We supply boxed science kits to a large toy manufacturer that reopens our price every year. It wants a modular magnetic robot for children from 8 years: a wheeled mouse with ears and a tail, built by hand from separate pieces, without tools or loose wires, then pulled apart and rebuilt as something else. The mouse should follow a hand held before its nose, stop at a set distance and back away when the hand comes closer. It need only run straight. Ears and tail are posed by hand and stay as set.

It runs indoors, dry, on table tops and smooth floors, and in play lanes with low side rails. Schools charge it from the leads they own.

Our trade is injection moulding with hand assembly. Our presses shoot one colour at a time, and our moulds can carry two side slides at most.

| Need | Target or limit |
|---|---|
| Volume | 10,000 kits a year |
| Price ex works | €60 at most, with room to fall |
| Height, ears upright | 150 mm at most |
| Width over the wheels | 165 mm at most |
| Mass, complete | 500 g at most |
| Speed on the level | at least 0.25 m/s |
| Slope | 1 in 10 |
| Supply | 3.7 V, rechargeable |
| Ordinary play on one charge | 1.5 h |
| Charging plug | micro-USB B, moulding up to 10.6 × 8.5 mm |
| Magnets | must stay captive, EN 71-1 |

---

**What the mouse must carry and push**

I size for the full 500 g, or 4.9 N. With all of it on two wheels, each tyre carries 2.45 N. On the 1 in 10 slope gravity takes 0.49 N. If half the weight drags on the ball under the rump at a friction of 0.3, that adds 0.74 N. The drives must push 1.23 N together.

**A joint that works any way round**

Magnets set face to face would repel in half of the ways a child tries. Plastic studs would hold, but would not let an ear swing. So modules meet on loose 10 mm steel balls, with a magnet in each module corner. A ball has no polarity. Two balls make a hinge and four make a rigid joint.

The balls also carry the electrical return. Each live face then needs only one contact, a sprung button in its middle, and joins in any of four turns. Colour tells the child what a face does: green is power, red a signal out, brown a signal in, blue passes either on.

**The pitch comes from the battery**

From the seam of the battery module outward I stack half the board (0.5 mm), tape (1), cell (8), squeezed foam (1.4), ground strip (0.2), tray (1) and face (2.4). That is 14.5 mm, so the ball grid has a 29 mm pitch. A 34 mm pitch would scale the width over the wheels to 170 mm, outside the limit.

**Leaning wheels**

With motors on both flanks of the battery and level shafts, the wheels span 157 mm over their ball cups. That leaves 4 mm a side, and needs a live face behind each motor, where its terminals are. With motors back to back under the battery the mouse is narrower, but the battery centre rises to about 59 mm.

I roll the whole grid by 45° about the direction of travel. Both motors sit on the battery's upper faces and their shafts point out and down. The battery centre stays near 30 mm, and the tyres span 145 mm.

The tyres touch the floor about 60 mm apart, so each load tries to peel its motor off the battery: 2.45 N × 30 mm = 74 N mm. Two magnets of about 4 N, pulling along the cube's diagonal, resist with 2 × 4/√3 × 29 = 134 N mm. The 4 N is an estimate to be tested.

**Wheel size and drive**

A leaning wheel runs on the corner of its tread. With a 60.5 mm tyre that corner reaches 26.55 mm below the wheel centre, and the ball cups reach 25.7 mm. They clear the floor by 0.9 mm; a 58 mm tyre would put them on it.

Each wheel has an N20 gearmotor, 100 rpm and 0.025 N m rated. At a 30 mm radius that gives 0.31 m/s unloaded, and 2 × 0.025 / 0.030 = 1.67 N of push, less bearing friction, against the 1.23 N needed.

The shaft must not carry the wheel. An acetal stem runs in the motor shell, with a collar for thrust both ways. The floor load tilts it by about 30 N mm; over a 5 mm bearing span that is 6 N. The stem fills only about 1 mm of the inner bearing, so wear there needs watching.

The wheel's square opening (29.2 mm) fits round the square turning plate (28.6 mm), so torque passes by shape. A blocked wheel therefore cannot slip, and a 0.2 A resettable fuse is meant to protect each motor. It may need 0.4 A to trip, just the stall current, so its rating must be checked.

**Ears and tail that stay put**

An ear hangs on two balls. Friction holds it with 2 × 4 N × 0.15 × 4.1 mm = 4.9 N mm, while even a 10 g ear held level needs 2.8 N mm. The tail is a close-wound spring between two connector ends, with a flat brace hinged to the last one.

**Shells, faces and magnets**

At 10,000 kits a year every plastic piece can be moulded. Shells are ABS, and each closes on an identical twin, so one mould makes both halves. One cube mould serves the hub and both sensors. No shell mould needs more than two slides.

Because the presses shoot one colour, the coloured octagons are separate pieces. Side faces are trapped in grooves when the halves close; floor faces are staked into trays from outside. One mould makes all coloured side faces and another all coloured floor faces.

The 100 magnets are moulded in. Each is stepped from 5 to 4 mm, so 7 mm² of shoulder bears on plastic in front of it. They are bought magnetised, in a grade for 150 °C, and cling in a steel nest in the mould.

**Contacts**

There are 31 live faces, so 310,000 contacts a year. Bought spring pins would need a body and a soldered joint each. I stamp the contacts from 0.2 mm phosphor bronze instead, with button, spring leaf and board finger in one piece. Stamped ground strips join the magnets to the boards. The strips press on the magnets once they are staked down, and closing a shell presses every board finger on its land, so neither contacts nor strips need solder.

**Power, signals and leads**

The cell holds 500 mAh at 3.7 V and feeds six green faces through a transistor, which a slide switch turns on and off, and a 1.1 A fuse. The infrared sensor in the nose drives both motors with one signal: half the supply is stop, above it one way, below it the other. Speed changes are ramped over 0.5 s to help keep the nose up.

Inside, three leads join the cell to its board and two join each motor. Two cores run through the tail, with an aramid cord crimped at both ends to take the pull. Leads to boards end in keyed plugs.

**Building and opening it**

Live faces get their contacts first, then each half any floor face and ground strip that it has. The board goes into the lower half, on key pins except in the tail ends, the side faces drop into their grooves, and the upper half snaps on. Motor shells also get two screws beside the neck. Each wheel takes its four balls before its halves snap together. The child adds the other 32 balls and joins the modules.

For repair, the cube and battery latches can be pressed back through their slots. The turning plates and tail ends are also pinned and are not meant to be opened.

**Check against the brief**

- Volume, 10,000 a year: not shown. Moulding and stamping suit it, but press and assembly hours must be worked out, with a million magnets to load.
- Price, €60: not costed, and must be before release. Twin halves, shared face moulds and stamped contacts serve it.
- Height, 150 mm: met, 134 mm with the ears upright.
- Width, 165 mm: met, 145 mm over the tyres.
- Mass, 500 g: met by estimate, 380 g. Balls and magnets are 40 × 4.1 + 100 × 0.36 = 200 g of that.
- Speed, 0.25 m/s: not shown under load. By the motor's 0.27 N m/A, 100 rpm is nearly its unloaded speed at 3 V. The loaded speed on a low cell must be worked out.
- Slope, 1 in 10: rated torque falls short at 500 g. At a friction of 0.2 the stem's bearings and collar take about 0.01 N m a wheel, which leaves 1.0 N against 1.23 N. At 380 g it is 1.2 N against 0.94 N, so friction must be measured and mass held down. Grip is to be tested, since the tyres need a friction of 0.5 if half the weight drags. Whether the nose stays up when the mouse faces downhill must be worked out from its centre of mass, and tested.
- Supply, 3.7 V: met.
- Play time, 1.5 h: to be tested. It allows an average of 0.33 A. At rated torque without a pause the mouse draws 2 × 0.18 + 0.02 = 0.38 A and lasts 1.3 h.
- Charging plug: met. The socket's mouth lies 1.1 mm behind a flat face, so the largest moulding goes home. The socket points down at 45°, with only about 25 mm between its face and the floor along the plug, so the mouse may have to be laid over to charge.
- Captive magnets: to be tested to EN 71-1.
- Following, stopping and backing away: provided for, with the distance to be tested.
- Running straight: open. Motors 5 % apart in speed turn it on a 1.2 m radius, so they must be matched.
- Play lanes: open. A low rail meets the turning ball cups, which may climb it. The buyer must give its height; a guard may be needed.
- Posing by hand: to be tested for the ears, missed by the tail. The ears hold by the working above if the magnets give their 4 N. The tail's spring takes no set, so only friction where its end rests on the floor keeps it in place. Before release a hollow gooseneck, which holds its bend by friction, must replace the spring. Held out level, the 22 g at the tail's end and some 9 g of gooseneck would pull at its root with 0.22 N × 123 mm + 0.09 N × 52 mm = 32 N mm. The magnets at the rump let go at 134 N mm, but their joint lies 12 mm behind that root. When a hand pushes the tail halfway along, 52 mm from the root, that leaves 134 × 52 / 64 = 109 N mm at the root, so the gooseneck must slip between 32 and 109 N mm. Its wall, its tightest bend and the room it leaves for the leads have still to be worked out. The model still has the spring.

Three other weak spots stay open. The 0.9 mm under the cups, of which the stem's play can take up to 0.2 mm, suits smooth floors only. One signal for both motors means the mouse cannot steer. There is no brake, so only friction holds it on a slope. If that is under 0.49 N × 30 mm / 2 = 7 N mm a wheel, a brake must be added.

design.py (build123d, millimetres) builds the pieces and their assembly, and ends with product, the parts list, where each made piece names the folder of its shop programs. Its other words: bodies: what moves as one, the first standing still; joins: how the copies of a body hold; joints: a tree, each at 0 in the pose drawn; holds_by: the pair that keeps a setting, or hand, or load; lifted: off the floor for this move; flexible: thin and springy; rolls: how it runs on the floor; cables: drawn only; order: each copy with the way it comes from, and how far; show: about six seconds of the product at work; along: threaded on before the wire is fixed; flexes: a piece that bends as the hinge; yearly: how many are made in a year; spec: the ratings, loads, sizes and flows of such a product; drives: what moves each axis. Part 1 of 2:

FILE: design.py
"""Mouse: sixteen magnetic modules on a grid of steel balls, with two leaning wheels, two ears and a tail."""
import math
from collections import defaultdict
from functools import cache

from build123d import *


# The grid that all modules share
PITCH = 29
GRID = PITCH / 2
BALL = 10
GAP = 0.2  # a module's face stands this far behind the grid plane
HALF = GRID - GAP
EDGE = 1.3  # radius of the outer edges
DRAFT = 0.6
SEAT = BALL / 2 + 0.1
MAGNET_D = 4
MAGNET_L = 3
MAGNET_STEP_D, MAGNET_NOSE = 5, 1.5  # behind its nose, a step of 7 mm2 bears on a collar of plastic 1.9 deep
BOSS = 7.3  # the block round a magnet, from the ball's centre
CHEEK, FINGER_WINDOW = 0.9, 3.7  # plastic behind the rim of a magnet takes the ball's blow; the middle lies bare for the ground finger
NEST_D, NEST_AT, NEST_TOP = 4, 3.7, 2.5  # in the mould a magnet clings in a steel nest under its nose
PIN_MARK_D, PIN_MARK_AT = 1, 3.6  # and a pin holds it down

# Shell halves: the seam is z = 0, the floor lies below it
WALL, FLOOR_T = 1.5, 1.6
ROOM = GAP + WALL
FLOOR = HALF - FLOOR_T
LATCH_AT = 11  # from the middle of a face
LATCH_H = 1.1
LATCH_EDGE = 5.9  # from the seam to the slot
HOOK_W, HOOK_T, BARB = 2.3, 1.05, 0.45
HEEL_HOOK_W = 1.6  # two hooks share the heel of a corner piece
HOOK_FROM = LATCH_AT - HOOK_W / 2
LATCH_PLAY, SLOT_PLAY = 0.1, 0.2  # under a barb, and on each side of it
SLOT_DEPTH = ROOM + 0.1
PLAY = 0.15  # between mouldings that only locate each other
PILLAR_FROM, PILLAR_TO, PILLAR_REACH = 7.7, 10.3, 3.6  # pillars behind each side face: they back its flange and hold the board between them
KEY_PIN_AT, KEY_PIN_D, KEY_PIN_TOP = (6.9, 3.2), 1.2, 2  # pins that place the board while it still lies on its springs
KEY_POST_FROM, KEY_POST_REACH = 6.1, 4
LEAD_IN = 0.4
PEG_D, PEG_HEAD, PEG_HEAD_H, PEG_HOLE = 1.4, 2.2, 0.45, 1.5  # heat-staked pegs

# Octagonal faces: z = 0 is the grid plane, the module lies below it
OCTAGON = 17
FACE_PLAY = 0.1
FACE_FRONT = 0.25
FACE_BACK = 1.3
FLANGE, FLANGE_FRONT, FLANGE_BACK = 19, 1.25, 2.25  # a side face's flange stands in a groove of both halves
GROOVE_FRONT, GROOVE_BACK, GROOVE_PLAY = 1.1, 2.36, 0.05  # at the seam; the draft closes the groove on the flange
FACE_CHAMFER = 0.25  # lead-in
FACE_KEY = (2.4, 0.8)  # notches in the flange, and a key in the groove
FACE_RECESS = 14.8
BUTTON_HOLE, BUTTON_DISH = 5.2, 6
TRAY, TRAY_DEPTH, TRAY_T = 19.6, 2.4, 1  # a floor face goes in from outside and bears on a tray all round
TRAY_PEG, TRAY_PEG_ANGLES = 7.6, (22.5, 157.5, 292.5)  # its three pegs fit one way only
LEDGE = GRID - TRAY_DEPTH - TRAY_T  # the ground strips lie this far below the seam
WINDOW_MOUTH, WINDOW_FLOOR, WINDOW_DEPTH, WINDOW_T = 14.4, 5, 2.6, 1.2
HOOD, HOOD_DEPTH, HOOD_WALL = 7.8, 8.2, 1.2  # behind the dark window, emitter and receiver each have a cell of their own
EYE_D, EYE_AT = 1.8, 1.55

# Contacts and ground strips
STRIP, BEND_R = 0.2, 0.4
# The middle of a finger is formed this far into the board; with the play of barbs and groove taken up, each foot presses with 0.6 to 1.3 N
SIDE_PRELOAD, PRELOAD = 0.7, 0.6
MAGNET_PRELOAD = 0.2  # and this far into a magnet
SIDE_WIPE, WIPE = 0.7, 1.2  # a face contact's foot slides this far along its land as the shell closes
DOME_D, DOME_H, DOME_PAD = 4.8, 1.8, 5.8  # a free button stands 0.5 beyond the grid plane
DOME_R = ((DOME_D / 2) ** 2 + DOME_H ** 2) / (2 * DOME_H)
BUTTON_STOP = 0.75  # a floor button's travel to the stop in its tray; the board's edge stops a side button at 0.85
LEAF_W, LEAF_R, LEAF_TURN = 2.5, 4.95, 115  # the button's leaf curls round it: 1.5 N/mm, 0.6 to 0.75 N against a neighbour
LEAF_PEGS = (0, 45)  # two pegs keep it from turning
TAIL_W, TAIL_AT, TAIL_ROOT, TAIL_DEPTH, TAIL_BEND = 1.4, 4.4, 3.7, 4.8, 44  # side contact's tail
BAR_W = 1.3  # the torsion bar from its pegs to that tail lies free on the face and twists: 1.8 N/mm at the foot, 390 MPa
ABUTMENT = (2.4, 5.4, 3)  # from, to and depth of the rib that takes the tail's thrust; upside down, it strikes the board
FLOOR_TAIL_W, FLOOR_TAIL_ROOT, FLOOR_TAIL_REACH = 2, (-1.4, 5.2), 4.8  # it stays inside the ground ring's window
FOOT_AT = 10  # the land for a ground ring's riser lies this far out on a diagonal
RISER_HEEL, TOE_BEND = 2, 68  # a riser's long, flat toe gives whether its foot slides or sticks
TOE_SHORT = 0.3  # it is formed this far short of the land's middle, and lies on gold from its first touch to the end of its wipe
RING_IN, RING_OUT, RING_PEG, RING_EAR = 16.6, 20.6, 10, 2.8
RING_KEY = 2  # one peg stands off the middle, so that the ring fits one way only
FINGER_W, FINGER_BEND, RISER_W = 1.2, 35, 1.6
LINK_AT, LINK_W, LINK_FINGER_W = 4.5, 1.4, 1  # the narrow strips of corners and connectors
LINK_PEG, CORNER_PEG = 3.6, 16.3

# Boards lie in the seam
BOARD_T = 1
BOARD_ROOM = BOARD_T + 0.1  # between the pillars of two halves: they latch over the thickest board of a lot, and the contacts keep it still
BOARD_EDGE, BOARD_CLEAR, BOARD_TAB = 2.35, 3.5, 18.6  # behind a face, behind a hook, width behind a face
GRIP = 0.02  # of a light push fit
SENSOR_NOSE = GRID - FACE_FRONT - WINDOW_DEPTH - WINDOW_T - 0.15  # a sensor's board ends just behind its window
LENS_AT = SENSOR_NOSE - 2.7  # where its optical parts stand

# Leads end in Molex Pico-EZmate plugs, which are pushed down into their sockets; the wires leave toward -y
LEAD_D = 0.8
PLUG_PITCH, SOCKET_SIDE, SOCKET_FROM, SOCKET_TO, SOCKET_H, SOCKET_WALL = 1.2, 1.5, -2.5, 2, 1.4, 0.5
PLUG_H, PLUG_WIRE = 1.55, 1.05

# The stepped crown of motors, turning plates and connectors, from the plane of their balls
PLATE = 7.4
EAVE, CROWN, CROWN_SLOPE, CROWN_ARM = 8.2, 11.5, 0.66, 6.5
CROWN_WALL = 2
DISH_D, DISH_DEPTH = 15, 0.6
PIN_AT, PIN_L, PIN_BORE, PIN_CORNERS, PIN_BOSS = (8, 7.6), 3.5, 2, 2.2, 4.2  # six-edged pins, crushed into round bores, hold the crown shut
LEG, CORNER_R = 7.3, 14.6  # a corner piece's legs, and the hollow between them

# Motor module: the shaft lies along x, the cube's centre is the origin
NECK_D = 17.6
PLATE_FACE = GRID + PITCH
NECK_END = PLATE_FACE - CROWN - 0.6
LUG_X, LUG_Y, LUG_D, LUG_H = 28.3, 10.4, 5.4, 5
SCREW_D, SCREW_L, SCREW_HEAD, SCREW_HEAD_H, SCREW_GRIP = 1.7, 8, 3.2, 1.4, 3.4
JOURNAL, JOURNAL_PLAY, COLLAR_D, COLLAR_T = 8, 0.2, 12, 3.2
STEM_WAIST, STEM_HEAD, STEM_HEAD_W, STEM_HEAD_T = 6, 18, 9.8, 1.6  # its head is a bar that lies in one arm of the crown
SPIGOT_D, SPIGOT_POST = 3.5, 4.2  # the plate grips the waist and, 6 further on, a spigot, and so cannot rock
MOTOR_FRONT = GRID + CROWN - CROWN_WALL - PLAY
MOTOR_W, MOTOR_H, MOTOR_GEARS, MOTOR_CAN, MOTOR_TAG = 12, 10, 9, 15, 4  # N20 gearmotor
SHAFT_D, SHAFT_FLAT, SHAFT_L = 3, 2.5, 10  # N20 D shaft
SHAFT_PLAY = 0.06  # the shaft slides into the stem: the flat drives it, and collar and saddles keep both in place
MOTOR_BACK = MOTOR_FRONT - MOTOR_GEARS - MOTOR_CAN
MOTOR_SOCKET = (7.6, 8.2, 270)  # x, y and turn

# Battery module: two cells of the grid along x
CELL_L, CELL_W, CELL_T, CELL_X = 41.5, 16, 8, -4.1  # pouch cell 801640
CELL_GUARD_L, CELL_GUARD_T = 4.5, 3.6  # its protection board
POUCH_X = CELL_X - CELL_GUARD_L / 2
CELL_VOLTS = 3.7
TAPE_L, TAPE_W, TAPE_T, PAD_T = 32, 14, 1, 2  # foam tape above the pouch, and a foam pad between it and the ground ring
CRADLE_AT, CRADLE_T, CRADLE_TOP, CRADLE_PLAY = 6.2, 1.3, -3.5, 0.2  # ribs on all four sides of the pouch
CELL_SOCKET = (23.8, -2, 270)  # under the board
PANEL_TAB, PANEL_DEPTH = 17, 1.4  # switch face and socket face are pushed onto tabs of the board
SWITCH_L, SWITCH_W, SWITCH_H, SWITCH_TRAVEL, SWITCH_FRONT = 8.6, 4.4, 4.5, 2, 3.15
LEVER_L, LEVER_W, LEVER_T = 2, 2, 1.5
SWITCH_PINS, SWITCH_LEGS, PIN_HOLE, LEG_HOLE = (-2, 0, 2), (-4.1, 4.1), 0.9, 1.5
SWITCH_TAILS = 0.8  # its short pins stand this far out of the board
SWITCH_Y = GRID - SWITCH_FRONT - SWITCH_H / 2
SLIDER_AT = (BOARD_T + SWITCH_W) / 2
KNOB_L, KNOB_W, SLIDER_L, SLIDER_W, SLIDER_T = 4.2, 3.2, 9, 4.2, 1
LAMP_AT, LAMP_HOLE = (6.2, 1.1), 1.3
# Micro-USB B: the socket's mouth lies 1.1 behind a flat face, so the plug goes home with the standard's largest moulding, 10.6 x 8.5
USB_MOUTH, USB_AT, USB_DEPTH, USB_LIP = (8, 3.2), 1.8, 4.8, (9.2, 2)

# Wheel: z = 0 is the joint between hub and retainer
WHEEL_W = GRID
TYRE_D, TYRE_W, TYRE_CROWN, TYRE_EDGE = 60.5, 15.2, 0.25, 0.3  # leaning at 45 degrees, it keeps the cups 0.9 off the floor
TYRE_SEAM = (0.5, 0.1)  # the bead round its middle
TREADS, TREAD_R, TREAD_DEPTH = 20, 1.3, 0.7
TREAD_PHASE = 180 / TREADS  # the lugs lie under grooves, which brings a block of tread beside each cup
RIM_D, OPENING, HUB_WALL = 54.4, 29.2, 1.4
TYRE_BORE = 53.2  # 2 % under the rim
WEB = 2
CUP_R, CUP_MOUTH = 6.05, 2.2
SADDLE_REACH, SADDLE_END, SADDLE_MIDDLE = 12, 5.4, 1  # the wall of the opening sweeps up from its middle to each cup
SPOKE_AT, SPOKE_T = 4.8, 1.3
TONGUE_W, TONGUE_SLIT, TONGUE_ROOT, TONGUE_TIP = 4.4, 1, 5.2, 3.7
KEY_W, KEY_T, KEY_DEPTH = 14, 2, 1.2  # the tyre's lugs

# Braces: their balls lie in z = 0
WAIST, WAIST_FROM = 17.4, 23.5
ARCH_RISE, ARCH_FROM, ARCH_END, ARCH_TOP = 5, 24, 6.3, 9.8
RIB_T, RIB_ANGLE, RIB_PITCH = 1.25, 33, 9.6
RIB_HOLE_D, RIB_HOLE_DEPTH, RIB_HOLES = 1, 0.6, ((2, 7.45), (12.6, 8.35))  # where the ribs meet the rim
EJECTOR_D, EJECTOR_H, EJECTORS = 2.8, 0.2, ((0, 3.1), (9.6, 3.1), (19, 8.1))  # round pads between the ribs

# Tail
SHEATH_D, SHEATH_WIRE = 6, 0.5
COIL_DEPTH = 0.05
FERRULE_D, FERRULE_L, FERRULE_FLANGE, FERRULE_T = 6.8, 2, 9, 0.5
FERRULE_X = CROWN - CROWN_WALL - PLAY - FERRULE_T
TAIL_SOCKET = (5.3, 0, 90)
CORD_D = 0.6  # an aramid cord, crimped into both ferrules, takes a pull on the tail off spring and cores

NOSE_UP = 5  # it rests on both tyres and the lowest ball of the rump
LEFT_EAR, RIGHT_EAR = 26, 23.5  # outward from upright
FLANK = 30.5  # the rear braces lie on the rump
LEFT_PHASE, RIGHT_PHASE = 28, 65
TAIL_HINGE, TAIL_YAW, TAIL_LEAN, PLATE_DROOP = (88, 127.5), 52, 12.5, 2.7
TAIL_BOW = [(5, 146.5, 19.8), (27, 159.5, 14.3), (51, 155.5, 13.2)]

SUBTRACT, INTERSECT = Mode.SUBTRACT, Mode.INTERSECT
BASE = (Align.CENTER, Align.CENTER, Align.MIN)
SIGNS = (1, -1)


def wall(x, y, turn):
    """The middle of a side face, on the grid plane: x runs along the face, y into the module."""
    return Location((x, y, 0), (0, 0, turn))


def side_face(at):
    return at * Rot(X=90)


def floor_face(x):
    """Its contact's tail rises behind the motor, clear of the ground ring's riser."""
    return Location((x, 0, -GRID), (0, 0, 90)) * Rot(Y=180)


def polar(radius, angle):
    return radius * math.cos(math.radians(angle)), radius * math.sin(math.radians(angle))


def inward(x, y, sx, sy):
    """A ball at a half shell's floor, and the cube diagonal on which its magnet lies."""
    return Vector(x, y, -GRID), Vector(sx, sy, 1).normalized()


def magnet_plane(ball, way):
    return Plane(ball + way * (BALL / 2), z_dir=way)


CUBE_WALLS = {"+x": wall(GRID, 0, 90), "+y": wall(0, GRID, 180), "-x": wall(-GRID, 0, 270), "-y": wall(0, -GRID, 0)}
BATTERY_WALLS = {"front": wall(-PITCH, 0, 270), "rear": wall(PITCH, 0, 90), "+y": wall(-GRID, GRID, 180), "-y": wall(-GRID, -GRID, 0),
                 "switch": wall(GRID, GRID, 180), "socket": wall(GRID, -GRID, 0)}
BATTERY_LATCHES = [BATTERY_WALLS[name] for name in ("+y", "-y", "switch", "socket")]
MOTOR_WALLS = [CUBE_WALLS[name] for name in ("+y", "-y", "-x")]
CORNER_WALLS = [wall(GRID, 0, 0), wall(0, GRID, 270)]
PLATE_WALL = wall(0, 0, 270)
CUBE_KEYS = [CUBE_WALLS["+y"], CUBE_WALLS["-x"]]  # the walls that have a key pin
BATTERY_KEYS = [BATTERY_WALLS["+y"], BATTERY_WALLS["front"]]
CORNER_KEYS = CORNER_WALLS[1:]

FLIP = Rot(X=180)  # from the lower half to the upper
CORNER_FLIP = Rot(Z=90) * FLIP
BEHIND_FACE = Location((0, 0, -FACE_BACK), (0, 180, 0))  # where a contact lies on its face

CUBE_MAGNETS = [inward(sx * GRID, sy * GRID, -sx, -sy) for sx in SIGNS for sy in SIGNS]
BATTERY_MAGNETS = [inward(sx * PITCH, sy * GRID, -sx, -sy) for sx in SIGNS for sy in SIGNS] + [inward(0, GRID, -1, -1)]
BATTERY_NOTCH = inward(0, -GRID, -1, 1)
CORNER_MAGNETS = [inward(0, 0, 1, 1), inward(PITCH, 0, -1, 1), inward(0, PITCH, 1, -1)]
PLATE_MAGNETS = [inward(0, sy * GRID, 1, -sy) for sy in SIGNS]
ARCH_MAGNETS = [(Vector(sx * PITCH, sy * GRID, 0), Vector(-sx, -sy, 1).normalized()) for sx in SIGNS for sy in SIGNS]
FLAT_MAGNETS = ARCH_MAGNETS + [(Vector(0, sy * GRID, 0), Vector(sy, -sy, 1).normalized()) for sy in SIGNS]

RING_PEGS = [(RING_PEG, 0), (0, RING_PEG), (-RING_PEG, 0), (RING_KEY, -RING_PEG)]
BATTERY_PEGS = [(sx * GRID + x, y) for sx in SIGNS for x, y in RING_PEGS if y or x * sx > 0]
CRADLE_RIBS = [sx * GRID - CRADLE_AT for sx in SIGNS]
TRAY_PEGS = [polar(TRAY_PEG, angle) for angle in TRAY_PEG_ANGLES]
SIDE_PEGS = [polar(LEAF_R, angle) for angle in LEAF_PEGS]
FLOOR_PEGS = [(-x, y) for x, y in SIDE_PEGS]
CORNER_PEGS = [(CORNER_PEG, LINK_AT), (LINK_AT, CORNER_PEG)]
LINK_PEGS = [(LINK_AT, sy * LINK_PEG) for sy in SIGNS]
WHEEL_BALLS = [(sx * GRID, sy * GRID, WHEEL_W / 2) for sx in SIGNS for sy in SIGNS]


# ---------------------------------------------------------------- features that the mouldings share

def extrude_drafted(height, mode=Mode.ADD, angle=DRAFT):
    """Extrudes the last sketch along z, narrowing as it goes."""
    prisms = []
    for prism in extrude(amount=height, dir=(0, 0, 1), mode=Mode.PRIVATE).solids():
        box = prism.bounding_box()
        root = Plane((0, 0, box.min.Z if height > 0 else box.max.Z), z_dir=(0, 0, height))
        prisms.append(prism.draft([face for face in prism.faces() if abs(face.normal_at().Z) < 1e-3], root, angle))
    add(prisms, mode=mode)


def span(x0, x1, y0, y1, mode=Mode.ADD):
    """A rectangle between those limits, in the open sketch."""
    with Locations(((x0 + x1) / 2, (y0 + y1) / 2)):
        Rectangle(abs(x1 - x0), abs(y1 - y0), mode=mode)


def octagon(across, mode=Mode.ADD):
    RegularPolygon(across / 2, 8, major_radius=False, rotation=22.5, mode=mode)


def block(x0, x1, y0, y1, z0, z1):
    """A block that narrows from z0 to z1."""
    with BuildPart() as part:
        with BuildSketch(Plane.XY.offset(z0)):
            span(x0, x1, y0, y1)
        extrude_drafted(z1 - z0)
    return part.part


def trough(diameter, x0, x1):
    """The lower half of a cylinder along x, with drafted ends."""
    with BuildPart() as part:
        with BuildSketch(Plane.YZ.offset(x0 - 1)):
            Circle(diameter / 2)
        extrude(amount=x1 - x0 + 2)
        add(block(x0, x1, -diameter, diameter, 0, -diameter), mode=INTERSECT)
    return part.part


def tub(x0, x1, inset=0):
    """The body of a half shell between two grid planes; with an inset, the room inside it."""
    with BuildPart() as part:
        with BuildSketch():
            with Locations(((x0 + x1) / 2, 0)):
                RectangleRounded(x1 - x0 - 2 * (GAP + inset), 2 * (HALF - inset), 0.5 if inset else EDGE + 0.3)
        extrude_drafted(-HALF + inset * FLOOR_T / WALL)
        if not inset:
            fillet(part.faces().sort_by(Axis.Z)[0].edges(), EDGE)
    return part.part


def crowned(x0, x1, inset=0):
    """A tub that runs on past the grid plane x1 and ends in the cross-shaped crown."""
    top = x1 + CROWN - inset * CROWN_WALL / WALL
    eave = x1 + EAVE - inset * math.hypot(1, CROWN_SLOPE)
    ridge = HALF - (top - eave) / CROWN_SLOPE
    slope = [(x0 - 1, HALF + 1), (eave - CROWN_SLOPE, HALF + 1), (top, ridge)]
    with BuildPart() as part:
        add(tub(x0, x1 + PITCH, inset))
        with BuildSketch():
            Polygon(*[(x, -y) for x, y in slope], *slope[::-1], align=None)
        extrude_drafted(-PITCH, INTERSECT)
        split(bisect_by=Plane((eave, 0, -HALF), z_dir=(-1, 0, CROWN_SLOPE)))
        arm = CROWN_ARM - inset
        for side in SIGNS:
            add(block(x1 + PLATE - inset - 0.1, x1 + PITCH, side * (arm - 0.1), side * PITCH, -GRID - 1, -arm), mode=SUBTRACT)
    return part.part


def corner_outline(inset=0):
    """The L of a corner piece, about the line of its two middle balls."""
    back, tip = GAP + inset, PITCH - GAP - inset
    with BuildSketch() as outline:
        span(back, tip, back, tip)
        with Locations((LEG + PITCH, LEG + PITCH)):
            RectangleRounded(2 * (PITCH + inset), 2 * (PITCH + inset), CORNER_R + inset, mode=SUBTRACT)
        fillet(outline.vertices().filter_by(lambda v: max(v.X, v.Y) > tip - 0.01 or v.X + v.Y < 2 * back + 0.01), 0.5 if inset else EDGE + 0.3)
    return outline.sketch


def corner_tub(inset=0):
    with BuildPart() as part:
        with BuildSketch():
            add(corner_outline(inset))
        extrude_drafted(-HALF + inset * FLOOR_T / WALL)
        if not inset:
            fillet(part.faces().sort_by(Axis.Z)[0].edges(), EDGE)
    return part.part


def magnet_side():
    """A magnet's outline from its back to its face, as radius and height."""
    nose, step = MAGNET_D / 2, MAGNET_STEP_D / 2
    return (0, MAGNET_L), (step, MAGNET_L), (step, MAGNET_NOSE), (nose, MAGNET_NOSE), (nose, 0)


@cache
def ball_seat():
    """The hollow for a ball whose highest point is the origin, flat where the magnet shows, and the magnet's own room."""
    flat = MAGNET_D / 2 + 0.15
    blend = math.atan2(flat, BALL / 2) + math.acos(SEAT / math.hypot(flat, BALL / 2))
    tangent = (SEAT * math.sin(blend), SEAT * math.cos(blend) - BALL / 2)
    with BuildPart() as part:
        with BuildSketch(Plane.XZ):
            with BuildLine():
                Polyline((0, -BALL / 2 - SEAT), *magnet_side(), (flat, 0), tangent)
                ThreePointArc(tangent, (SEAT, -BALL / 2), (0, -BALL / 2 - SEAT))
            make_face()
        revolve(axis=Axis.Z)
    return part.part


def holding_pin(ball, way):
    """The mould's pin that comes down on the rim of a magnet."""
    with BuildPart() as part:
        with Locations(ball + (math.copysign(PIN_MARK_AT, way.X), math.copysign(PIN_MARK_AT, way.Y), BALL / 2)):
            Cylinder(PIN_MARK_D / 2, MAGNET_L, align=BASE)
    return part.part


def cut_seats(magnets):
    """The seat, the magnet's room, and the marks of the nest and the pin that hold the magnet in the mould."""
    for ball, way in magnets:
        outside = Vector(-way.X, -way.Y, -way.Z / 2).cross(way).cross(way).normalized()
        add(Plane(ball + way * (BALL / 2), x_dir=outside, z_dir=way) * ball_seat(), mode=SUBTRACT)
        with Locations(ball + Vector(way.X, way.Y, 0).normalized() * NEST_AT):
            Cylinder(NEST_D / 2, NEST_TOP, align=BASE, mode=SUBTRACT)
        add(holding_pin(ball, way), mode=SUBTRACT)


def magnet_boss(ball, way):
    """The block that holds a magnet, with a window through which the ground finger reaches its back."""
    sx, sy = math.copysign(1, way.X), math.copysign(1, way.Y)
    with BuildPart() as part:
        add(block(ball.X - BOSS, ball.X + BOSS, ball.Y - BOSS, ball.Y + BOSS, ball.Z, ball.Z + BOSS))
        split(bisect_by=magnet_plane(ball, way).offset(MAGNET_L + CHEEK), keep=Keep.BOTTOM)
        across = Vector(0, way.Y, way.Z).normalized()
        split(bisect_by=Plane(ball + across * (BOSS + WALL), z_dir=across), keep=Keep.BOTTOM)
        split(bisect_by=magnet_plane(ball, Vector(-way.X, way.Y, way.Z)).offset(WALL + 0.2), keep=Keep.BOTTOM)
        with BuildPart(mode=SUBTRACT):
            add(block(ball.X + sx * FINGER_WINDOW, ball.X + sx * GRID, ball.Y + sy * FINGER_WINDOW, ball.Y + sy * GRID, ball.Z + BOSS + 1, ball.Z))
            split(bisect_by=magnet_plane(ball, way).offset(MAGNET_L), keep=Keep.TOP)
    return part.part


def cut_room(room, magnets):
    with BuildPart() as hollow:
        add(room)
        add([magnet_boss(*magnet) for magnet in magnets], mode=SUBTRACT)
    add(hollow.part, mode=SUBTRACT)


def half_octagon(flat, depth):
    """The lower half of an octagon in a wall, from the grid plane inward."""
    side = flat * math.tan(math.pi / 8)
    half = [(flat + side * math.tan(math.radians(DRAFT)), 0), (flat, -side), (side, -flat)]
    with BuildPart() as part:
        with BuildSketch(Plane.XZ):
            Polygon(*[(-x, z) for x, z in half], *half[::-1], align=None)
        extrude(amount=depth, dir=(0, 1, 0))
    return part.part


@cache
def face_notch():
    """Half of a face's opening in a wall, and behind it the groove for its flange, with a key and a lead-in."""
    flat, key = FLANGE / 2 + GROOVE_PLAY, FACE_KEY[0] / 2 - FACE_PLAY
    with BuildPart() as part:
        add(half_octagon(flat, PILLAR_REACH))
        add(block(-GRID, GRID, GROOVE_FRONT, GROOVE_BACK, 0, -GRID), mode=INTERSECT)
        add(block(-key, key, 0, PILLAR_REACH, -flat - 1, FACE_KEY[1] - FLANGE / 2 - FACE_PLAY), mode=SUBTRACT)
        add(half_octagon(OCTAGON / 2 + FACE_PLAY, FLANGE_FRONT + 0.1))
        with BuildSketch(Plane.YZ):
            mouth = GROOVE_BACK + LEAD_IN - 0.1
            Polygon((ROOM, -BOARD_T / 2 - 3 * LEAD_IN), (mouth, -BOARD_T / 2), (ROOM, -BOARD_T / 2), align=None)
        extrude(amount=flat - 0.05, both=True)
    return part.part


@cache
def hook(width):
    """The snap hook that reaches across the seam into the other half's slot; the root of a full hook runs on into the next wall."""
    x0, x1, front, tip = HOOK_FROM, HOOK_FROM + width, ROOM + 0.1, LATCH_EDGE + LATCH_H - 0.1
    catch = LATCH_EDGE + LATCH_PLAY
    with BuildPart() as part:
        add(block(x0 - 0.12, GRID - WALL + 0.2 if width == HOOK_W else x1 + 0.12, WALL - 0.2, front + HOOK_T + 0.12, -GRID + BALL / 2, 0))
        add(block(x0, x1, front, front + HOOK_T, 0, tip))
        with BuildSketch(Plane.YZ.offset(x0 + 0.1)):
            Polygon((front - BARB, catch), (front + 0.2, catch), (front + 0.2, tip), (front - BARB, catch + 0.15), align=None)
        extrude(amount=width - 0.2, dir=(1, 0, 0))
    return part.part


def cut_faces(walls):
    add([at * face_notch() for at in walls], mode=SUBTRACT)


def add_latches(hooks, slots=None, width=HOOK_W):
    """A hook on each of those walls, and a slot for the other half's hook."""
    add([at * hook(width) for at in hooks])
    with Locations(*(slots or hooks)):
        with Locations((-HOOK_FROM - width / 2, 0, -LATCH_EDGE - LATCH_H)):
            Box(width + 2 * SLOT_PLAY, 2 * SLOT_DEPTH, LATCH_H, align=BASE, mode=SUBTRACT)


def post(x0, x1, reach=PILLAR_REACH, top=-BOARD_ROOM / 2):
    """A rib on a wall, from the floor up to the board."""
    return block(x0, x1, WALL - 0.2, reach, -FLOOR - 0.3, top)


def add_pillars(latched, plain=()):
    """A pillar behind each side of a face; beside a slot it leaves room for the other half's hook."""
    for walls, end in ((latched, HOOK_FROM - BARB), (plain, PILLAR_TO)):
        for at in walls:
            add([at * post(PILLAR_FROM, PILLAR_TO), at * post(-end, -PILLAR_FROM)])


def add_key_posts(walls):
    add([at * post(KEY_POST_FROM, PILLAR_FROM + 0.3, KEY_POST_REACH) for at in walls])


def add_key_pins(walls):
    with BuildPart(mode=Mode.PRIVATE) as pin:
        with Locations((*KEY_PIN_AT, -BOARD_T)):
            Cylinder(KEY_PIN_D / 2, BOARD_T + KEY_PIN_TOP, align=BASE)
        chamfer(pin.edges().sort_by(Axis.Z)[-1], 0.3)
    add([at * pin.part for at in walls])


@cache
def peg(staked):
    """A peg as it is moulded, or melted down so that it fills its hole and has a head."""
    with BuildPart() as part:
        if staked:
            Cylinder(PEG_HOLE / 2, STRIP, align=BASE)
            with Locations((0, 0, STRIP)):
                Cylinder(PEG_HEAD / 2, PEG_HEAD_H, align=BASE)
        else:
            Cylinder(PEG_D / 2, (STRIP * PEG_HOLE ** 2 + PEG_HEAD_H * PEG_HEAD ** 2) / PEG_D ** 2, align=BASE)
    return part.part


def add_pegs(points, staked):
    add([Pos(x, y, -LEDGE) * peg(staked) for x, y in points])


def add_floor_trays(centres, ring_pegs):
    """The tray for each floor face, with a slot for its tail, holes for its pegs and a stop behind its button; and the pads under the ring's ears."""
    with BuildSketch(Plane.XY.offset(-FLOOR - 0.3), mode=Mode.PRIVATE) as platforms:
        with Locations(*[(x, 0) for x in centres]):
            octagon(TRAY)
        with Locations(*ring_pegs):
            Circle(RING_EAR / 2 + 0.2)
    extrude(platforms.sketch, amount=FLOOR + 0.3 - LEDGE, dir=(0, 0, 1))
    (x, y), half = FLOOR_TAIL_ROOT, FLOOR_TAIL_W / 2 + 2 * PLAY
    with BuildPart(mode=Mode.PRIVATE) as pocket:
        with BuildSketch(Plane.XY.offset(-FACE_BACK)):
            octagon(OCTAGON + 2 * FACE_PLAY)
        extrude(amount=TRAY_DEPTH)
        with BuildSketch():
            span(x, x + FLOOR_TAIL_REACH + 0.6, y - half, y + half)
            with Locations(*TRAY_PEGS):
                Circle(PEG_HOLE / 2)
        extrude(amount=TRAY_DEPTH + TRAY_T)
        with Locations(Location((0, 0, STRIP + BUTTON_STOP), (0, 0, -30))):  # along the line about which the button's pad tilts
            Box(DOME_PAD, 1.5, TRAY_T, align=BASE, mode=SUBTRACT)
    add([floor_face(x) * BEHIND_FACE * pocket.part for x in centres], mode=SUBTRACT)


# ---------------------------------------------------------------- shells

def make_cube_half(staked=True):
    latched = [CUBE_WALLS["+x"], CUBE_WALLS["-x"]]
    with BuildPart() as part:
        add(tub(-GRID, GRID))
        cut_room(tub(-GRID, GRID, WALL), CUBE_MAGNETS)
        add_pillars(latched, [CUBE_WALLS["+y"], CUBE_WALLS["-y"]])
        add_key_posts(CUBE_KEYS)
        add_latches(latched)
        cut_faces(CUBE_WALLS.values())
        add_key_pins(CUBE_KEYS)
        add_floor_trays([0], RING_PEGS)
        add_pegs(RING_PEGS, staked)
        cut_seats(CUBE_MAGNETS)
    return part.part


def add_cradle():
    """Two ribs on each side of the pouch, a post before it and a low wall behind it."""
    floor, pouch_end = -FLOOR - 0.3, CELL_X + CELL_L / 2 - CELL_GUARD_L + CRADLE_PLAY
    for side in SIGNS:
        outer = side * (GRID - WALL + 0.2)
        for x in CRADLE_RIBS:
            add(block(x - CRADLE_T / 2, x + CRADLE_T / 2, side * (CELL_W / 2 + CRADLE_PLAY - 0.1), outer, floor, CRADLE_TOP))
            add(block(x + CRADLE_AT - PILLAR_FROM - 0.3, x, side * (GRID - PILLAR_REACH), outer, floor, CRADLE_TOP))
    add(BATTERY_WALLS["front"] * post(-PILLAR_FROM - 0.3, -KEY_POST_FROM, KEY_POST_REACH, CRADLE_TOP))
    under_guard = -BOARD_T / 2 - TAPE_T - (CELL_T + CELL_GUARD_T) / 2 - 2 * CRADLE_PLAY
    add(block(pouch_end, pouch_end + CRADLE_T, -CELL_W / 4, CELL_W / 4, -LEDGE - 0.3, under_guard))


def make_battery_half(staked=True):
    with BuildPart() as part:
        add(tub(-PITCH, PITCH))
        cut_room(tub(-PITCH, PITCH, WALL), BATTERY_MAGNETS + [BATTERY_NOTCH])
        add_pillars(BATTERY_LATCHES, [BATTERY_WALLS["front"], BATTERY_WALLS["rear"]])
        add_key_posts(BATTERY_KEYS)
        add_latches(BATTERY_LATCHES)
        add_floor_trays([GRID, -GRID], BATTERY_PEGS)
        add_cradle()
        cut_faces(BATTERY_WALLS.values())
        add_key_pins(BATTERY_KEYS)
        add_pegs(BATTERY_PEGS, staked)
        cut_seats(BATTERY_MAGNETS)
        with Locations(Location(BATTERY_NOTCH[0], (0, 90, 0))):
            Sphere(SEAT, mode=SUBTRACT)
    return part.part


def motor_saddle(x0, x1, round_can):
    """A rib across the nose, notched for the motor's can or for its gearbox."""
    reach = HALF - 1 if round_can else MOTOR_H / 2 + WALL + 0.2
    with BuildPart() as part:
        add(block(x0, x1, -reach, reach, -FLOOR - 0.3, 0))
        add(crowned(-GRID, GRID, WALL / 2), mode=INTERSECT)
        with BuildPart(mode=SUBTRACT):
            add(block(x0 - 1, x1 + 1, -MOTOR_H / 2 - PLAY, MOTOR_H / 2 + PLAY, 0, -MOTOR_W / 2 - PLAY))
            if round_can:
                add(trough(MOTOR_W + 2 * PLAY - 0.02, x0 - 2, x1 + 2), mode=INTERSECT)
        with BuildSketch(Plane.YZ.offset(x0 - 1)):
            Trapezoid(MOTOR_H + 2 * (PLAY + LEAD_IN), 2 * LEAD_IN, 50, rotation=180, align=(Align.CENTER, Align.MIN))
        extrude(amount=x1 - x0 + 2, dir=(1, 0, 0), mode=SUBTRACT)
    return part.part


def make_motor_half(staked=True):
    gearbox_back = MOTOR_FRONT - MOTOR_GEARS
    with BuildPart() as part:
        add(crowned(-GRID, GRID))
        add(trough(NECK_D, GRID + CROWN - 1, NECK_END))
        with BuildSketch():  # screw lugs beside the neck
            with Locations((LUG_X, 0)):
                SlotCenterToCenter(2 * LUG_Y, LUG_D, rotation=90)
            span(GRID + CROWN - WALL, LUG_X, -LUG_Y, LUG_Y)
        extrude_drafted(-LUG_H)
        cut_room(crowned(-GRID, GRID, WALL), CUBE_MAGNETS)
        relief = MOTOR_H / 2 + 2 * PLAY + 0.1  # only the saddles touch the gearbox
        add(block(gearbox_back, MOTOR_FRONT + PLAY - 0.05, -relief, relief, 0, -MOTOR_W / 2 - 2 * PLAY), mode=SUBTRACT)
        add(motor_saddle(gearbox_back - 1.6, gearbox_back - PLAY, True))
        add(motor_saddle(MOTOR_FRONT - 1.5, MOTOR_FRONT + 0.6, False))
        # two plain bearings for the stem, and between them the room for its collar, which takes the thrust both ways
        add(trough(JOURNAL + JOURNAL_PLAY, MOTOR_FRONT - 0.5, NECK_END + 1), mode=SUBTRACT)
        add(trough(NECK_D - 2 * WALL, GRID + CROWN, NECK_END - CROWN_WALL), mode=SUBTRACT)
        with Locations((LUG_X, LUG_Y, -LUG_H)):
            Cylinder(SCREW_D / 2 + 0.1, LUG_H, align=BASE, mode=SUBTRACT)
            Cylinder(SCREW_HEAD / 2 + 0.05, LUG_H - SCREW_GRIP, align=BASE, mode=SUBTRACT)
        with Locations((LUG_X, -LUG_Y, -LUG_H)):
            Cylinder(0.4 * SCREW_D, LUG_H, align=BASE, mode=SUBTRACT)
        add_pillars([CUBE_WALLS["-x"]], [CUBE_WALLS["+y"], CUBE_WALLS["-y"]])
        add_key_posts(CUBE_KEYS)
        add_latches([CUBE_WALLS["-x"]])
        cut_faces(MOTOR_WALLS)
        add_key_pins(CUBE_KEYS)
        add_floor_trays([0], RING_PEGS)
        add_pegs(RING_PEGS, staked)
        cut_seats(CUBE_MAGNETS)
    return part.part


def plate_shell(opening):
    """What the halves of a turning plate and of a connector have in common: latches at the face, and a pin and a bore in the crown."""
    x, y = PIN_AT
    with BuildPart() as part:
        add(crowned(0, 0))
        cut_room(crowned(0, 0, WALL), PLATE_MAGNETS)
        add(trough(DISH_D, CROWN - DISH_DEPTH, CROWN + 1), mode=SUBTRACT)
        add(opening, mode=SUBTRACT)
        with BuildSketch(Plane.XY.offset(WALL / 2 - CROWN_ARM)):
            with Locations((x, -y)):
                Circle(PIN_BOSS / 2)
            span(x - PIN_BORE / 2 - 0.3, CROWN - CROWN_WALL + 0.3, y - PIN_BORE / 2 - 0.3, y + PIN_BORE / 2 + 0.3)
        extrude_drafted(CROWN_ARM - WALL / 2)
        with Locations((x, -y, -PIN_L - 1)):
            Cylinder(PIN_BORE / 2, PIN_L + 1, align=BASE, mode=SUBTRACT)
        with BuildSketch():
            with Locations((x, y)):
                RegularPolygon(PIN_CORNERS / 2, 6)
        extrude(amount=PIN_L)
        chamfer(part.edges().group_by(Axis.Z)[-1], 0.3)
        add_pillars([PLATE_WALL])
        add_latches([PLATE_WALL])
    return part.part


def make_plate_half():
    with BuildPart() as part:
        add(plate_shell(trough(STEM_WAIST - GRIP, PLATE, CROWN)))
        add(PLATE_WALL * post(-SPIGOT_D / 2 - WALL, SPIGOT_D / 2 + WALL, SPIGOT_POST, 0))
        add(trough(SPIGOT_D - GRIP, 0, PLATE), mode=SUBTRACT)
        cut_faces([PLATE_WALL])
        cut_seats(PLATE_MAGNETS)
    return part.part


def make_connector_half(staked=True):
    with BuildPart() as keyway:
        with BuildSketch(Plane.YZ.offset(FERRULE_X)):
            RegularPolygon(FERRULE_D / 2 + 0.1, 6, major_radius=False)
        extrude(amount=CROWN)
    with BuildPart() as part:
        add(plate_shell(keyway.part))
        add([wall(0, -side * GRID, 90 - side * 90) * post(side * (PILLAR_REACH + 1.1), side * (PLATE - 1.2)) for side in SIGNS])
        cut_faces([PLATE_WALL])
        add(block(WALL, PLATE - 1.3, -LINK_PEG - RING_EAR / 2, LINK_PEG + RING_EAR / 2, -FLOOR - 0.3, -LEDGE))
        add_pegs(LINK_PEGS, staked)
        cut_seats(PLATE_MAGNETS)
    return part.part


def make_corner_half(staked=True):
    centre = LEG + CORNER_R
    with BuildPart() as part:
        add(corner_tub())
        cut_room(corner_tub(WALL), CORNER_MAGNETS)
        add_pillars(CORNER_WALLS)
        add_key_posts(CORNER_KEYS)
        add_latches(CORNER_WALLS[:1], CORNER_WALLS[1:])
        add_latches(CORNER_WALLS[1:], CORNER_WALLS[:1], HEEL_HOOK_W)
        cut_faces(CORNER_WALLS)
        add_key_pins(CORNER_KEYS)
        rib = block(CORNER_R + 1, CORNER_R + WALL + 2, -0.6, 0.6, -FLOOR - 0.3, -BOARD_ROOM / 2)
        add([Pos(centre, centre) * Rot(Z=225 + side * 12) * rib for side in SIGNS])
        along = CORNER_PEG - RING_EAR / 2, CORNER_PEG + RING_EAR / 2
        add([block(*along, WALL, LEG - 0.2, -FLOOR - 0.3, -LEDGE), block(WALL, LEG - 0.2, *along, -FLOOR - 0.3, -LEDGE)])
        add_pegs(CORNER_PEGS, staked)
        cut_seats(CORNER_MAGNETS)
    return part.part


def make_stem():
    """Journal, thrust collar, keyed head and spigot between the motor's shaft and the turning plate; the motor's x is its x."""
    collar, shoulder = NECK_END - CROWN_WALL - 0.1, PLATE_FACE - CROWN + DISH_DEPTH - 0.05
    head, lean, start, end = PLATE_FACE - CROWN + CROWN_WALL + 0.05, 0.15, MOTOR_FRONT + 1.1, PLATE_FACE - GROOVE_BACK
    with BuildPart() as part:
        with BuildSketch():
            Polygon((start, 0), (end, 0), (end - lean, SPIGOT_D / 2), (head + STEM_HEAD_T + lean, SPIGOT_D / 2),
                    (head + STEM_HEAD_T - lean, STEM_HEAD / 2), (head + lean, STEM_HEAD / 2), (head, STEM_WAIST / 2),
                    (shoulder, STEM_WAIST / 2), (shoulder - lean, JOURNAL / 2), (collar, JOURNAL / 2), (collar - lean, COLLAR_D / 2),
                    (collar - COLLAR_T + lean, COLLAR_D / 2), (collar - COLLAR_T, JOURNAL / 2), (start + lean, JOURNAL / 2), align=None)
        revolve(axis=Axis.X)
        with BuildPart(mode=Mode.PRIVATE) as cheek:  # flats that drive the plate
            with BuildSketch(Plane.YZ.offset(shoulder + 0.5)):
                flat, fall = STEM_HEAD_W / 2, STEM_HEAD * math.tan(math.radians(DRAFT))
                Polygon((flat, 0), (flat - fall, -STEM_HEAD), (STEM_HEAD, 0), (flat - fall, STEM_HEAD), align=None)
            extrude(amount=CROWN, dir=(1, 0, 0))
        add([Rot(X=turn) * cheek.part for turn in (0, 180)], mode=SUBTRACT)
        with BuildSketch(Plane.YZ.offset(start - 1)):  # N20 D shaft
            Circle((SHAFT_D + SHAFT_PLAY) / 2)
            span(SHAFT_FLAT - (SHAFT_D - SHAFT_PLAY) / 2, SHAFT_D, -SHAFT_D, SHAFT_D, SUBTRACT)
        extrude(amount=MOTOR_FRONT + SHAFT_L + 0.3 - start + 1, mode=SUBTRACT)
        with Locations(Location((start, 0, 0), (0, 90, 0))):  # lead-in
            Cone(SHAFT_D / 2 + LEAD_IN + 0.05, 0.5, SHAFT_D / 2, align=BASE, mode=SUBTRACT)
    return part.part


# ---------------------------------------------------------------- faces

def face_body(back):
    """The octagon that shows, hollow from behind."""
    with BuildPart() as part:
        with BuildSketch(Plane.XY.offset(-back)):
            octagon(OCTAGON)
        extrude_drafted(back - FACE_FRONT)
        chamfer(part.faces().sort_by(Axis.Z)[-1].edges(), 0.15)
        with BuildSketch(Plane.XY.offset(-back)):
            octagon(FACE_RECESS)
        extrude_drafted(back - FACE_BACK, SUBTRACT)
    return part.part


def face_plate():
    """A side face, with its keyed flange."""
    with BuildPart() as part:
        with BuildSketch(Plane.XY.offset(-FLANGE_BACK)):
            octagon(FLANGE)
        extrude_drafted(FLANGE_BACK - FLANGE_FRONT)
        chamfer(part.faces().sort_by(Axis.Z)[-1].edges(), FACE_CHAMFER)
        with BuildSketch(Plane.XY.offset(-FLANGE_BACK)):
            octagon(OCTAGON - 1)
            with GridLocations(1, FLANGE, 1, 2):
                Rectangle(FACE_KEY[0], 2 * FACE_KEY[1])
        extrude(amount=FLANGE_BACK, mode=SUBTRACT)
        add(face_body(FLANGE_BACK))
    return part.part


def floor_plate(staked):
    """A floor face, with the three pegs that pass through its tray."""
    shank = TRAY_DEPTH + TRAY_T - FACE_BACK - STRIP
    with BuildPart() as part:
        add(face_body(TRAY_DEPTH))
        chamfer(part.faces().sort_by(Axis.Z)[0].outer_wire().edges(), FACE_CHAMFER)
        with Locations(*[BEHIND_FACE * Pos(x, y) for x, y in TRAY_PEGS]):
            Cylinder(PEG_D / 2, shank, align=BASE)
        add([BEHIND_FACE * Pos(x, y, shank) * peg(staked) for x, y in TRAY_PEGS])
    return part.part


def add_button_seat(pegs, staked):
    with Locations((0, 0, -FACE_FRONT)):
        CounterSinkHole(BUTTON_HOLE / 2, BUTTON_DISH / 2, FLANGE_BACK, 90)
    add([BEHIND_FACE * Pos(x, y) * peg(staked) for x, y in pegs])


def add_dimple():
    """In place of a button."""
    with Locations((0, 0, -FACE_BACK - 0.3)):
        Cylinder(BUTTON_HOLE / 2 + 0.8, 0.3, align=BASE)
    with Locations((0, 0, -FACE_FRONT - 0.3)):
        Cone(BUTTON_HOLE / 2 - 0.3, BUTTON_HOLE / 2, 0.3, align=BASE, mode=SUBTRACT)


def make_live_face(staked=True):
    x0, x1, depth = ABUTMENT
    with BuildPart() as part:
        add(face_plate())
        with BuildSketch(Plane.XY.offset(-FACE_BACK)):
            span(x0, x1, TAIL_ROOT + BAR_W + GRIP, GRID)
            octagon(FACE_RECESS + 1, INTERSECT)
        extrude(amount=FACE_BACK - depth)
        add_button_seat(SIDE_PEGS, staked)
    return part.part


def make_blank_face():
    with BuildPart() as part:
        add(face_plate())
        add_dimple()
    return part.part


def make_floor_face(staked=True):
    with BuildPart() as part:
        add(floor_plate(staked))
        add_button_seat(FLOOR_PEGS, staked)
    return part.part


def make_blank_floor_face(staked=True):
    with BuildPart() as part:
        add(floor_plate(staked))
        add_dimple()
    return part.part


def window_dish(behind=0):
    """The eight-sided funnel in a sensor's window, or a surface that far behind it."""
    with BuildPart() as part:
        with BuildSketch(Plane.XY.offset(-FACE_FRONT - 0.7 * behind)):
            octagon(WINDOW_MOUTH + 0.7 * behind)
        with BuildSketch(Plane.XY.offset(-FACE_FRONT - WINDOW_DEPTH - behind)):
            octagon(WINDOW_FLOOR + 0.7 * behind)
        loft(ruled=True)
    return part.part


def make_window():
    with BuildPart() as part:
        add(face_plate())
        add(window_dish(WINDOW_T))
        add(window_dish(), mode=SUBTRACT)
    return part.part


def make_dark_window():
    """Opaque, with two eyes in the floor of its funnel; the board's nose is pushed into the hood and parts the two cells behind them."""
    cell, nose, slot = HOOD - 2 * HOOD_WALL, SENSOR_NOSE - GRID, BOARD_T + GRIP  # the slot's draft wedges the board
    with BuildPart() as part:
        add(face_plate())
        add(window_dish(WINDOW_T))
        add(block(-HOOD / 2, HOOD / 2, -HOOD / 2, HOOD / 2, -FLANGE_BACK, -HOOD_DEPTH))
        add(window_dish(), mode=SUBTRACT)
        add(block(-cell / 2, cell / 2, -cell / 2, cell / 2, -HOOD_DEPTH, nose), mode=SUBTRACT)
        add(block(-HOOD, HOOD, -slot / 2, slot / 2, -HOOD_DEPTH, nose), mode=SUBTRACT)
        with Locations(*[(0, side * EYE_AT, -HOOD_DEPTH) for side in SIGNS]):
            Cylinder(EYE_D / 2, HOOD_DEPTH, align=BASE, mode=SUBTRACT)
    return part.part


def panel_plate():
    """A side face with two slots in its rim, which grip a tab of the battery's board."""
    with BuildPart() as part:
        add(face_plate())
        with Locations((0, 0, -FLANGE_BACK)):
            Box(PANEL_TAB - GRIP, BOARD_T - GRIP, FLANGE_BACK - PANEL_DEPTH, align=BASE, mode=SUBTRACT)
    return part.part


def make_switch_face():
    x, y = LAMP_AT
    with BuildPart() as part:
        add(panel_plate())
        with BuildSketch(Plane.XY.offset(-FLANGE_BACK)):
            with Locations((0, SLIDER_AT)):
                RectangleRounded(KNOB_L + SWITCH_TRAVEL + 4 * PLAY, KNOB_W + 2 * PLAY + 0.1, 0.5)
            with Locations((x, y), (x, -y), (-x, y)):  # a hole before each lamp: charging, full and low
                Circle(LAMP_HOLE / 2)
        extrude(amount=FLANGE_BACK, mode=SUBTRACT)
    return part.part


def make_socket_face():
    with BuildPart() as part:
        add(panel_plate())
        with BuildSketch(Plane.XY.offset(-FLANGE_BACK)):
            with Locations((0, USB_AT)):
                RectangleRounded(*USB_MOUTH, 0.8)
        extrude(amount=FLANGE_BACK, mode=SUBTRACT)
    return part.part

def make_slider():
    back = -FACE_BACK - PLAY - SLIDER_T
    with BuildPart() as part:
        with BuildSketch(Plane.XY.offset(back)):
            RectangleRounded(SLIDER_L, SLIDER_W, 1.5)
        extrude_drafted(SLIDER_T)
        with BuildSketch(Plane.XY.offset(back + SLIDER_T)):
            RectangleRounded(KNOB_L, KNOB_W, 0.5)
        extrude_drafted(-back - SLIDER_T)
        with GridLocations(1.2, 1, 3, 1):  # grip for a fingernail
            Box(0.2, KNOB_W + 1, 0.2, rotation=(0, 45, 0), mode=SUBTRACT)
        with Locations((0, 0, back)):
            Box(LEVER_W - GRIP, LEVER_T - GRIP, LEVER_L - SWITCH_FRONT - back + 0.1, align=BASE, mode=SUBTRACT)
    return part.part


# ---------------------------------------------------------------- stampings

def finger_tip(runs, bends):
    """Where the middle of a finger ends: straight runs from the origin along x, and the bends between them."""
    x, z, heading = 0, STRIP / 2, 0
    for run, bend in zip(runs, (*bends, 0)):
        half = math.radians(bend) / 2
        chord = 2 * (BEND_R + STRIP / 2) * abs(math.sin(half))
        x += run * math.cos(heading) + chord * math.cos(heading + half)
        z += run * math.sin(heading) + chord * math.sin(heading + half)
        heading += 2 * half
    return x, z


def aimed(width, first, bends, x, z):
    """A finger (width, runs, bends) whose last two runs bring its tip to x, z."""
    x0, z0 = finger_tip((*first, 0, 0), bends)
    a, b = math.radians(sum(bends[:-1])), math.radians(sum(bends))
    runs = ((x - x0) * math.sin(b) - (z - z0) * math.cos(b)) / math.sin(b - a), ((z - z0) * math.cos(a) - (x - x0) * math.sin(a)) / math.sin(b - a)
    return width, (*first, *runs), bends


def finger_section(runs, bends):
    with BuildSketch() as section:
        with BuildLine():
            ends = []
            for side in (0, STRIP):
                at, way = Vector(0, side), Vector(1, 0)
                for run, bend in zip(runs, (*bends, 0)):
                    at = Line(at, at + way * run) @ 1
                    if bend:
                        at = JernArc(at, way, BEND_R + (STRIP - side if bend > 0 else side), bend) @ 1
                        way = way.rotate(Axis.Z, bend)
                ends.append(at)
            Line((0, 0), (0, STRIP))
            Line(*ends)
        make_face()
    return section.sketch


def finger(width, runs, bends):
    with BuildPart() as part:
        with BuildSketch(Plane.XZ):
            add(finger_section(runs, bends))
        extrude(amount=width / 2, both=True)
    return part.part


MAGNET_BACK = (BALL / 2 + MAGNET_L) / math.sqrt(3)  # the middle of a magnet's back, from each of its three grid planes
FINGER_ROOT, RISER_ROOT, LINK_ROOT = RING_OUT / 2 - 0.3, RING_IN / 2 + 0.3, GRID - 9.6
MAGNET_FINGER = aimed(FINGER_W, (), (FINGER_BEND,), (GRID - MAGNET_BACK) * math.sqrt(2) + MAGNET_PRELOAD - FINGER_ROOT, MAGNET_BACK - GRID + LEDGE)
LINK_FINGER = aimed(LINK_FINGER_W, (), (FINGER_BEND,), GRID - 2 * MAGNET_BACK + LINK_AT - LINK_FINGER_W / 2 + MAGNET_PRELOAD - LINK_ROOT, MAGNET_BACK - GRID + LEDGE)
RISER = aimed(RISER_W, (RISER_HEEL,), (90, TOE_BEND), RISER_ROOT - FOOT_AT + TOE_SHORT, LEDGE - BOARD_T / 2 + PRELOAD)
SIDE_TAIL = aimed(TAIL_W, (), (TAIL_BEND,), TAIL_ROOT - BOARD_T / 2 + SIDE_PRELOAD, TAIL_DEPTH - SIDE_WIPE - FACE_BACK)
FLOOR_TAIL = aimed(FLOOR_TAIL_W, (0.3,), (84, -40), FLOOR_TAIL_REACH, GRID - BOARD_T / 2 - FACE_BACK + PRELOAD)


def radial(x, y, turn, root, back=False):
    """The root of a finger that points away from x, y, or back toward it."""
    return Location((x, y, 0), (0, 0, turn)) * Location((root, 0, 0), (0, 0, 180 if back else 0))


def diagonal_finger(ball, way):
    return radial(ball.X + math.copysign(GRID, way.X), ball.Y + math.copysign(GRID, way.Y), math.degrees(math.atan2(-way.Y, -way.X)), FINGER_ROOT), MAGNET_FINGER


RING_FINGERS = [diagonal_finger(*magnet) for magnet in CUBE_MAGNETS] + [(radial(0, 0, 225, RISER_ROOT, True), RISER)]
BATTERY_FINGERS = [diagonal_finger(*magnet) for magnet in BATTERY_MAGNETS] + [(radial(GRID, 0, 45, RISER_ROOT, True), RISER)]
CORNER_FINGERS = [diagonal_finger(*CORNER_MAGNETS[0]), (radial(GRID, LINK_AT, 0, LINK_ROOT), LINK_FINGER), (radial(LINK_AT, GRID, 90, LINK_ROOT), LINK_FINGER),
                  (radial(GRID, GRID, 225, FINGER_ROOT, True), RISER)]
LINK_FINGERS = [(radial(LINK_AT, 0, side * 90, LINK_ROOT), LINK_FINGER) for side in SIGNS] + [(radial(LINK_AT, -LINK_PEG, 0, RING_EAR / 2 - 0.1), RISER)]
SIDE_TAIL_AT = Location((-TAIL_AT, TAIL_ROOT, 0), (0, 0, 270))
FLOOR_TAIL_AT = Location((*FLOOR_TAIL_ROOT, 0))


def add_ears(pegs):
    with Locations(*pegs):
        RectangleRounded(RING_EAR, RING_EAR, 0.5)
        Circle(PEG_HOLE / 2, mode=SUBTRACT)


def ring_flat(centres=(0,), pegs=RING_PEGS):
    with BuildSketch() as flat:
        if len(centres) > 1:
            Rectangle(PITCH - RING_IN, 5)
        with Locations(*[(x, 0) for x in centres]):
            octagon(RING_OUT)
            octagon(RING_IN, SUBTRACT)
        add_ears(pegs)
    return flat.sketch


def battery_ring_flat():
    with BuildSketch() as flat:
        add(ring_flat((-GRID, GRID), BATTERY_PEGS))
        with Locations(*[(x, side * GRID) for x in CRADLE_RIBS for side in SIGNS]):  # nicks for the cradle's ribs
            Rectangle(CRADLE_T + 2 * PLAY, PITCH - CELL_W, mode=SUBTRACT)
    return flat.sketch


def corner_strip_flat():
    bend = 2 * (GRID - (FINGER_ROOT + 0.1) / math.sqrt(2)) - LINK_AT
    with BuildSketch() as flat:
        for start, end in (((GRID + LINK_ROOT, LINK_AT), (bend, LINK_AT)), ((bend, LINK_AT), (LINK_AT, bend)), ((LINK_AT, bend), (LINK_AT, GRID + LINK_ROOT))):
            SlotCenterPoint((Vector(start) + Vector(end)) / 2, end, LINK_W)
        span(0, GRID + LINK_ROOT + 0.2, 0, GRID + LINK_ROOT + 0.2, INTERSECT)
        add_ears(CORNER_PEGS)
    return flat.sketch


def connector_strip_flat():
    with BuildSketch() as flat:
        span(LINK_AT - LINK_W / 2, LINK_AT + LINK_W / 2, -LINK_PEG, LINK_PEG)
        add_ears(LINK_PEGS)
    return flat.sketch


def stamping(flat, fingers):
    with BuildPart() as part:
        extrude(flat, amount=STRIP, dir=(0, 0, 1))
        add([at * finger(*sizes) for at, sizes in fingers])
    return part.part


def make_ground_ring():
    return stamping(ring_flat(), RING_FINGERS)


def make_battery_ring():
    return stamping(battery_ring_flat(), BATTERY_FINGERS)


def make_corner_strip():
    return stamping(corner_strip_flat(), CORNER_FINGERS)


def make_connector_strip():
    return stamping(connector_strip_flat(), LINK_FINGERS)


def contact_flat(side_tail):
    """A face contact seen from inside the module: button pad, leaf, its two peg holes, and the way from them to the tail."""
    pegs, start, way = (SIDE_PEGS, LEAF_PEGS[1], -1) if side_tail else (FLOOR_PEGS, 180 - LEAF_PEGS[1], 1)
    with BuildSketch() as flat:
        Circle(DOME_PAD / 2)
        with BuildLine(mode=Mode.PRIVATE):
            leaf = CenterArc((0, 0), LEAF_R, start, way * (LEAF_PEGS[1] + LEAF_TURN))
        SlotArc(leaf, LEAF_W)
        SlotCenterPoint((leaf @ 1) / 2, leaf @ 1, LEAF_W)
        if side_tail:
            span(-TAIL_AT - TAIL_W / 2, pegs[1][0], TAIL_ROOT, TAIL_ROOT + BAR_W)
        else:
            x, y = FLOOR_TAIL_ROOT
            knee = Vector(x - FLOOR_TAIL_W / 2 - 0.2, y)
            SlotCenterPoint((knee + pegs[1]) / 2, knee, FLOOR_TAIL_W)
            span(knee.X, x, y - FLOOR_TAIL_W / 2, y + FLOOR_TAIL_W / 2)
        with Locations(*pegs):
            Circle(PEG_HOLE / 2, mode=SUBTRACT)
    return flat.sketch


def contact(side_tail):
    """The button points down; the tail rises to the board."""
    with BuildPart() as part:
        add(stamping(contact_flat(side_tail), [(SIDE_TAIL_AT, SIDE_TAIL) if side_tail else (FLOOR_TAIL_AT, FLOOR_TAIL)]))
        with BuildSketch(Plane.XZ):
            with Locations((0, DOME_R - DOME_H)):
                Circle(DOME_R)
            span(0, DOME_R, -DOME_R, 0, INTERSECT)
        revolve(axis=Axis.Z)
        with Locations((0, 0, DOME_R - DOME_H)):
            Sphere(DOME_R - STRIP, arc_size2=0, align=(Align.CENTER, Align.CENTER, Align.MAX), mode=SUBTRACT)
    return part.part


def make_side_contact():
    return contact(True)


def make_floor_contact():
    return contact(False)


# ---------------------------------------------------------------- boards

def cube_board_outline():
    with BuildSketch() as outline:
        Rectangle(PITCH - 2 * BOARD_CLEAR, PITCH - 2 * BOARD_EDGE)
        Rectangle(PITCH - 2 * BOARD_EDGE, BOARD_TAB)
    return outline.sketch


def bare_board(outline, keys=(), flip=FLIP, holes=()):
    """A board with a notch for each key pin of both halves."""
    with BuildPart() as part:
        with BuildSketch() as face:
            add(outline)
            fillet(face.vertices().filter_by(lambda v: min(e.length for e in face.edges() if v.distance_to(e) < 1e-6) > 1.5), 0.6)
            for at in [half * key for half in (Location(), flip) for key in keys]:
                x, y = KEY_PIN_AT
                SlotCenterPoint(tuple((at * Pos(x, y / 2)).position)[:2], tuple((at * Pos(x, y)).position)[:2], KEY_PIN_D + PLAY, mode=SUBTRACT)
            for x, y, diameter in holes:
                with Locations((x, y)):
                    Circle(diameter / 2, mode=SUBTRACT)
        extrude(amount=BOARD_T)
    return part.part


SWITCH_HOLES = [(GRID + x, SWITCH_Y, PIN_HOLE) for x in SWITCH_PINS] + [(GRID + x, SWITCH_Y, LEG_HOLE) for x in SWITCH_LEGS]


def make_hub_board():
    return bare_board(cube_board_outline(), CUBE_KEYS)


def sensor_board_outline():
    nose = HOOD / 2 + 0.4
    with BuildSketch() as outline:
        add(cube_board_outline())
        Polygon((SENSOR_NOSE, -nose), (GRID, -10.5), (GRID, 10.5), (SENSOR_NOSE, nose), align=None, mode=SUBTRACT)
    return outline.sketch


def make_proximity_board():
    return bare_board(sensor_board_outline(), CUBE_KEYS)


def make_brightness_board():
    return bare_board(sensor_board_outline(), CUBE_KEYS)


def make_motor_board():
    with BuildSketch() as outline:
        add(cube_board_outline())
        span(MOTOR_BACK - 3.35, GRID, -MOTOR_H / 2 - 0.4, MOTOR_H / 2 + 0.4, SUBTRACT)  # the motor and its tags pass through
    return bare_board(outline.sketch, CUBE_KEYS)
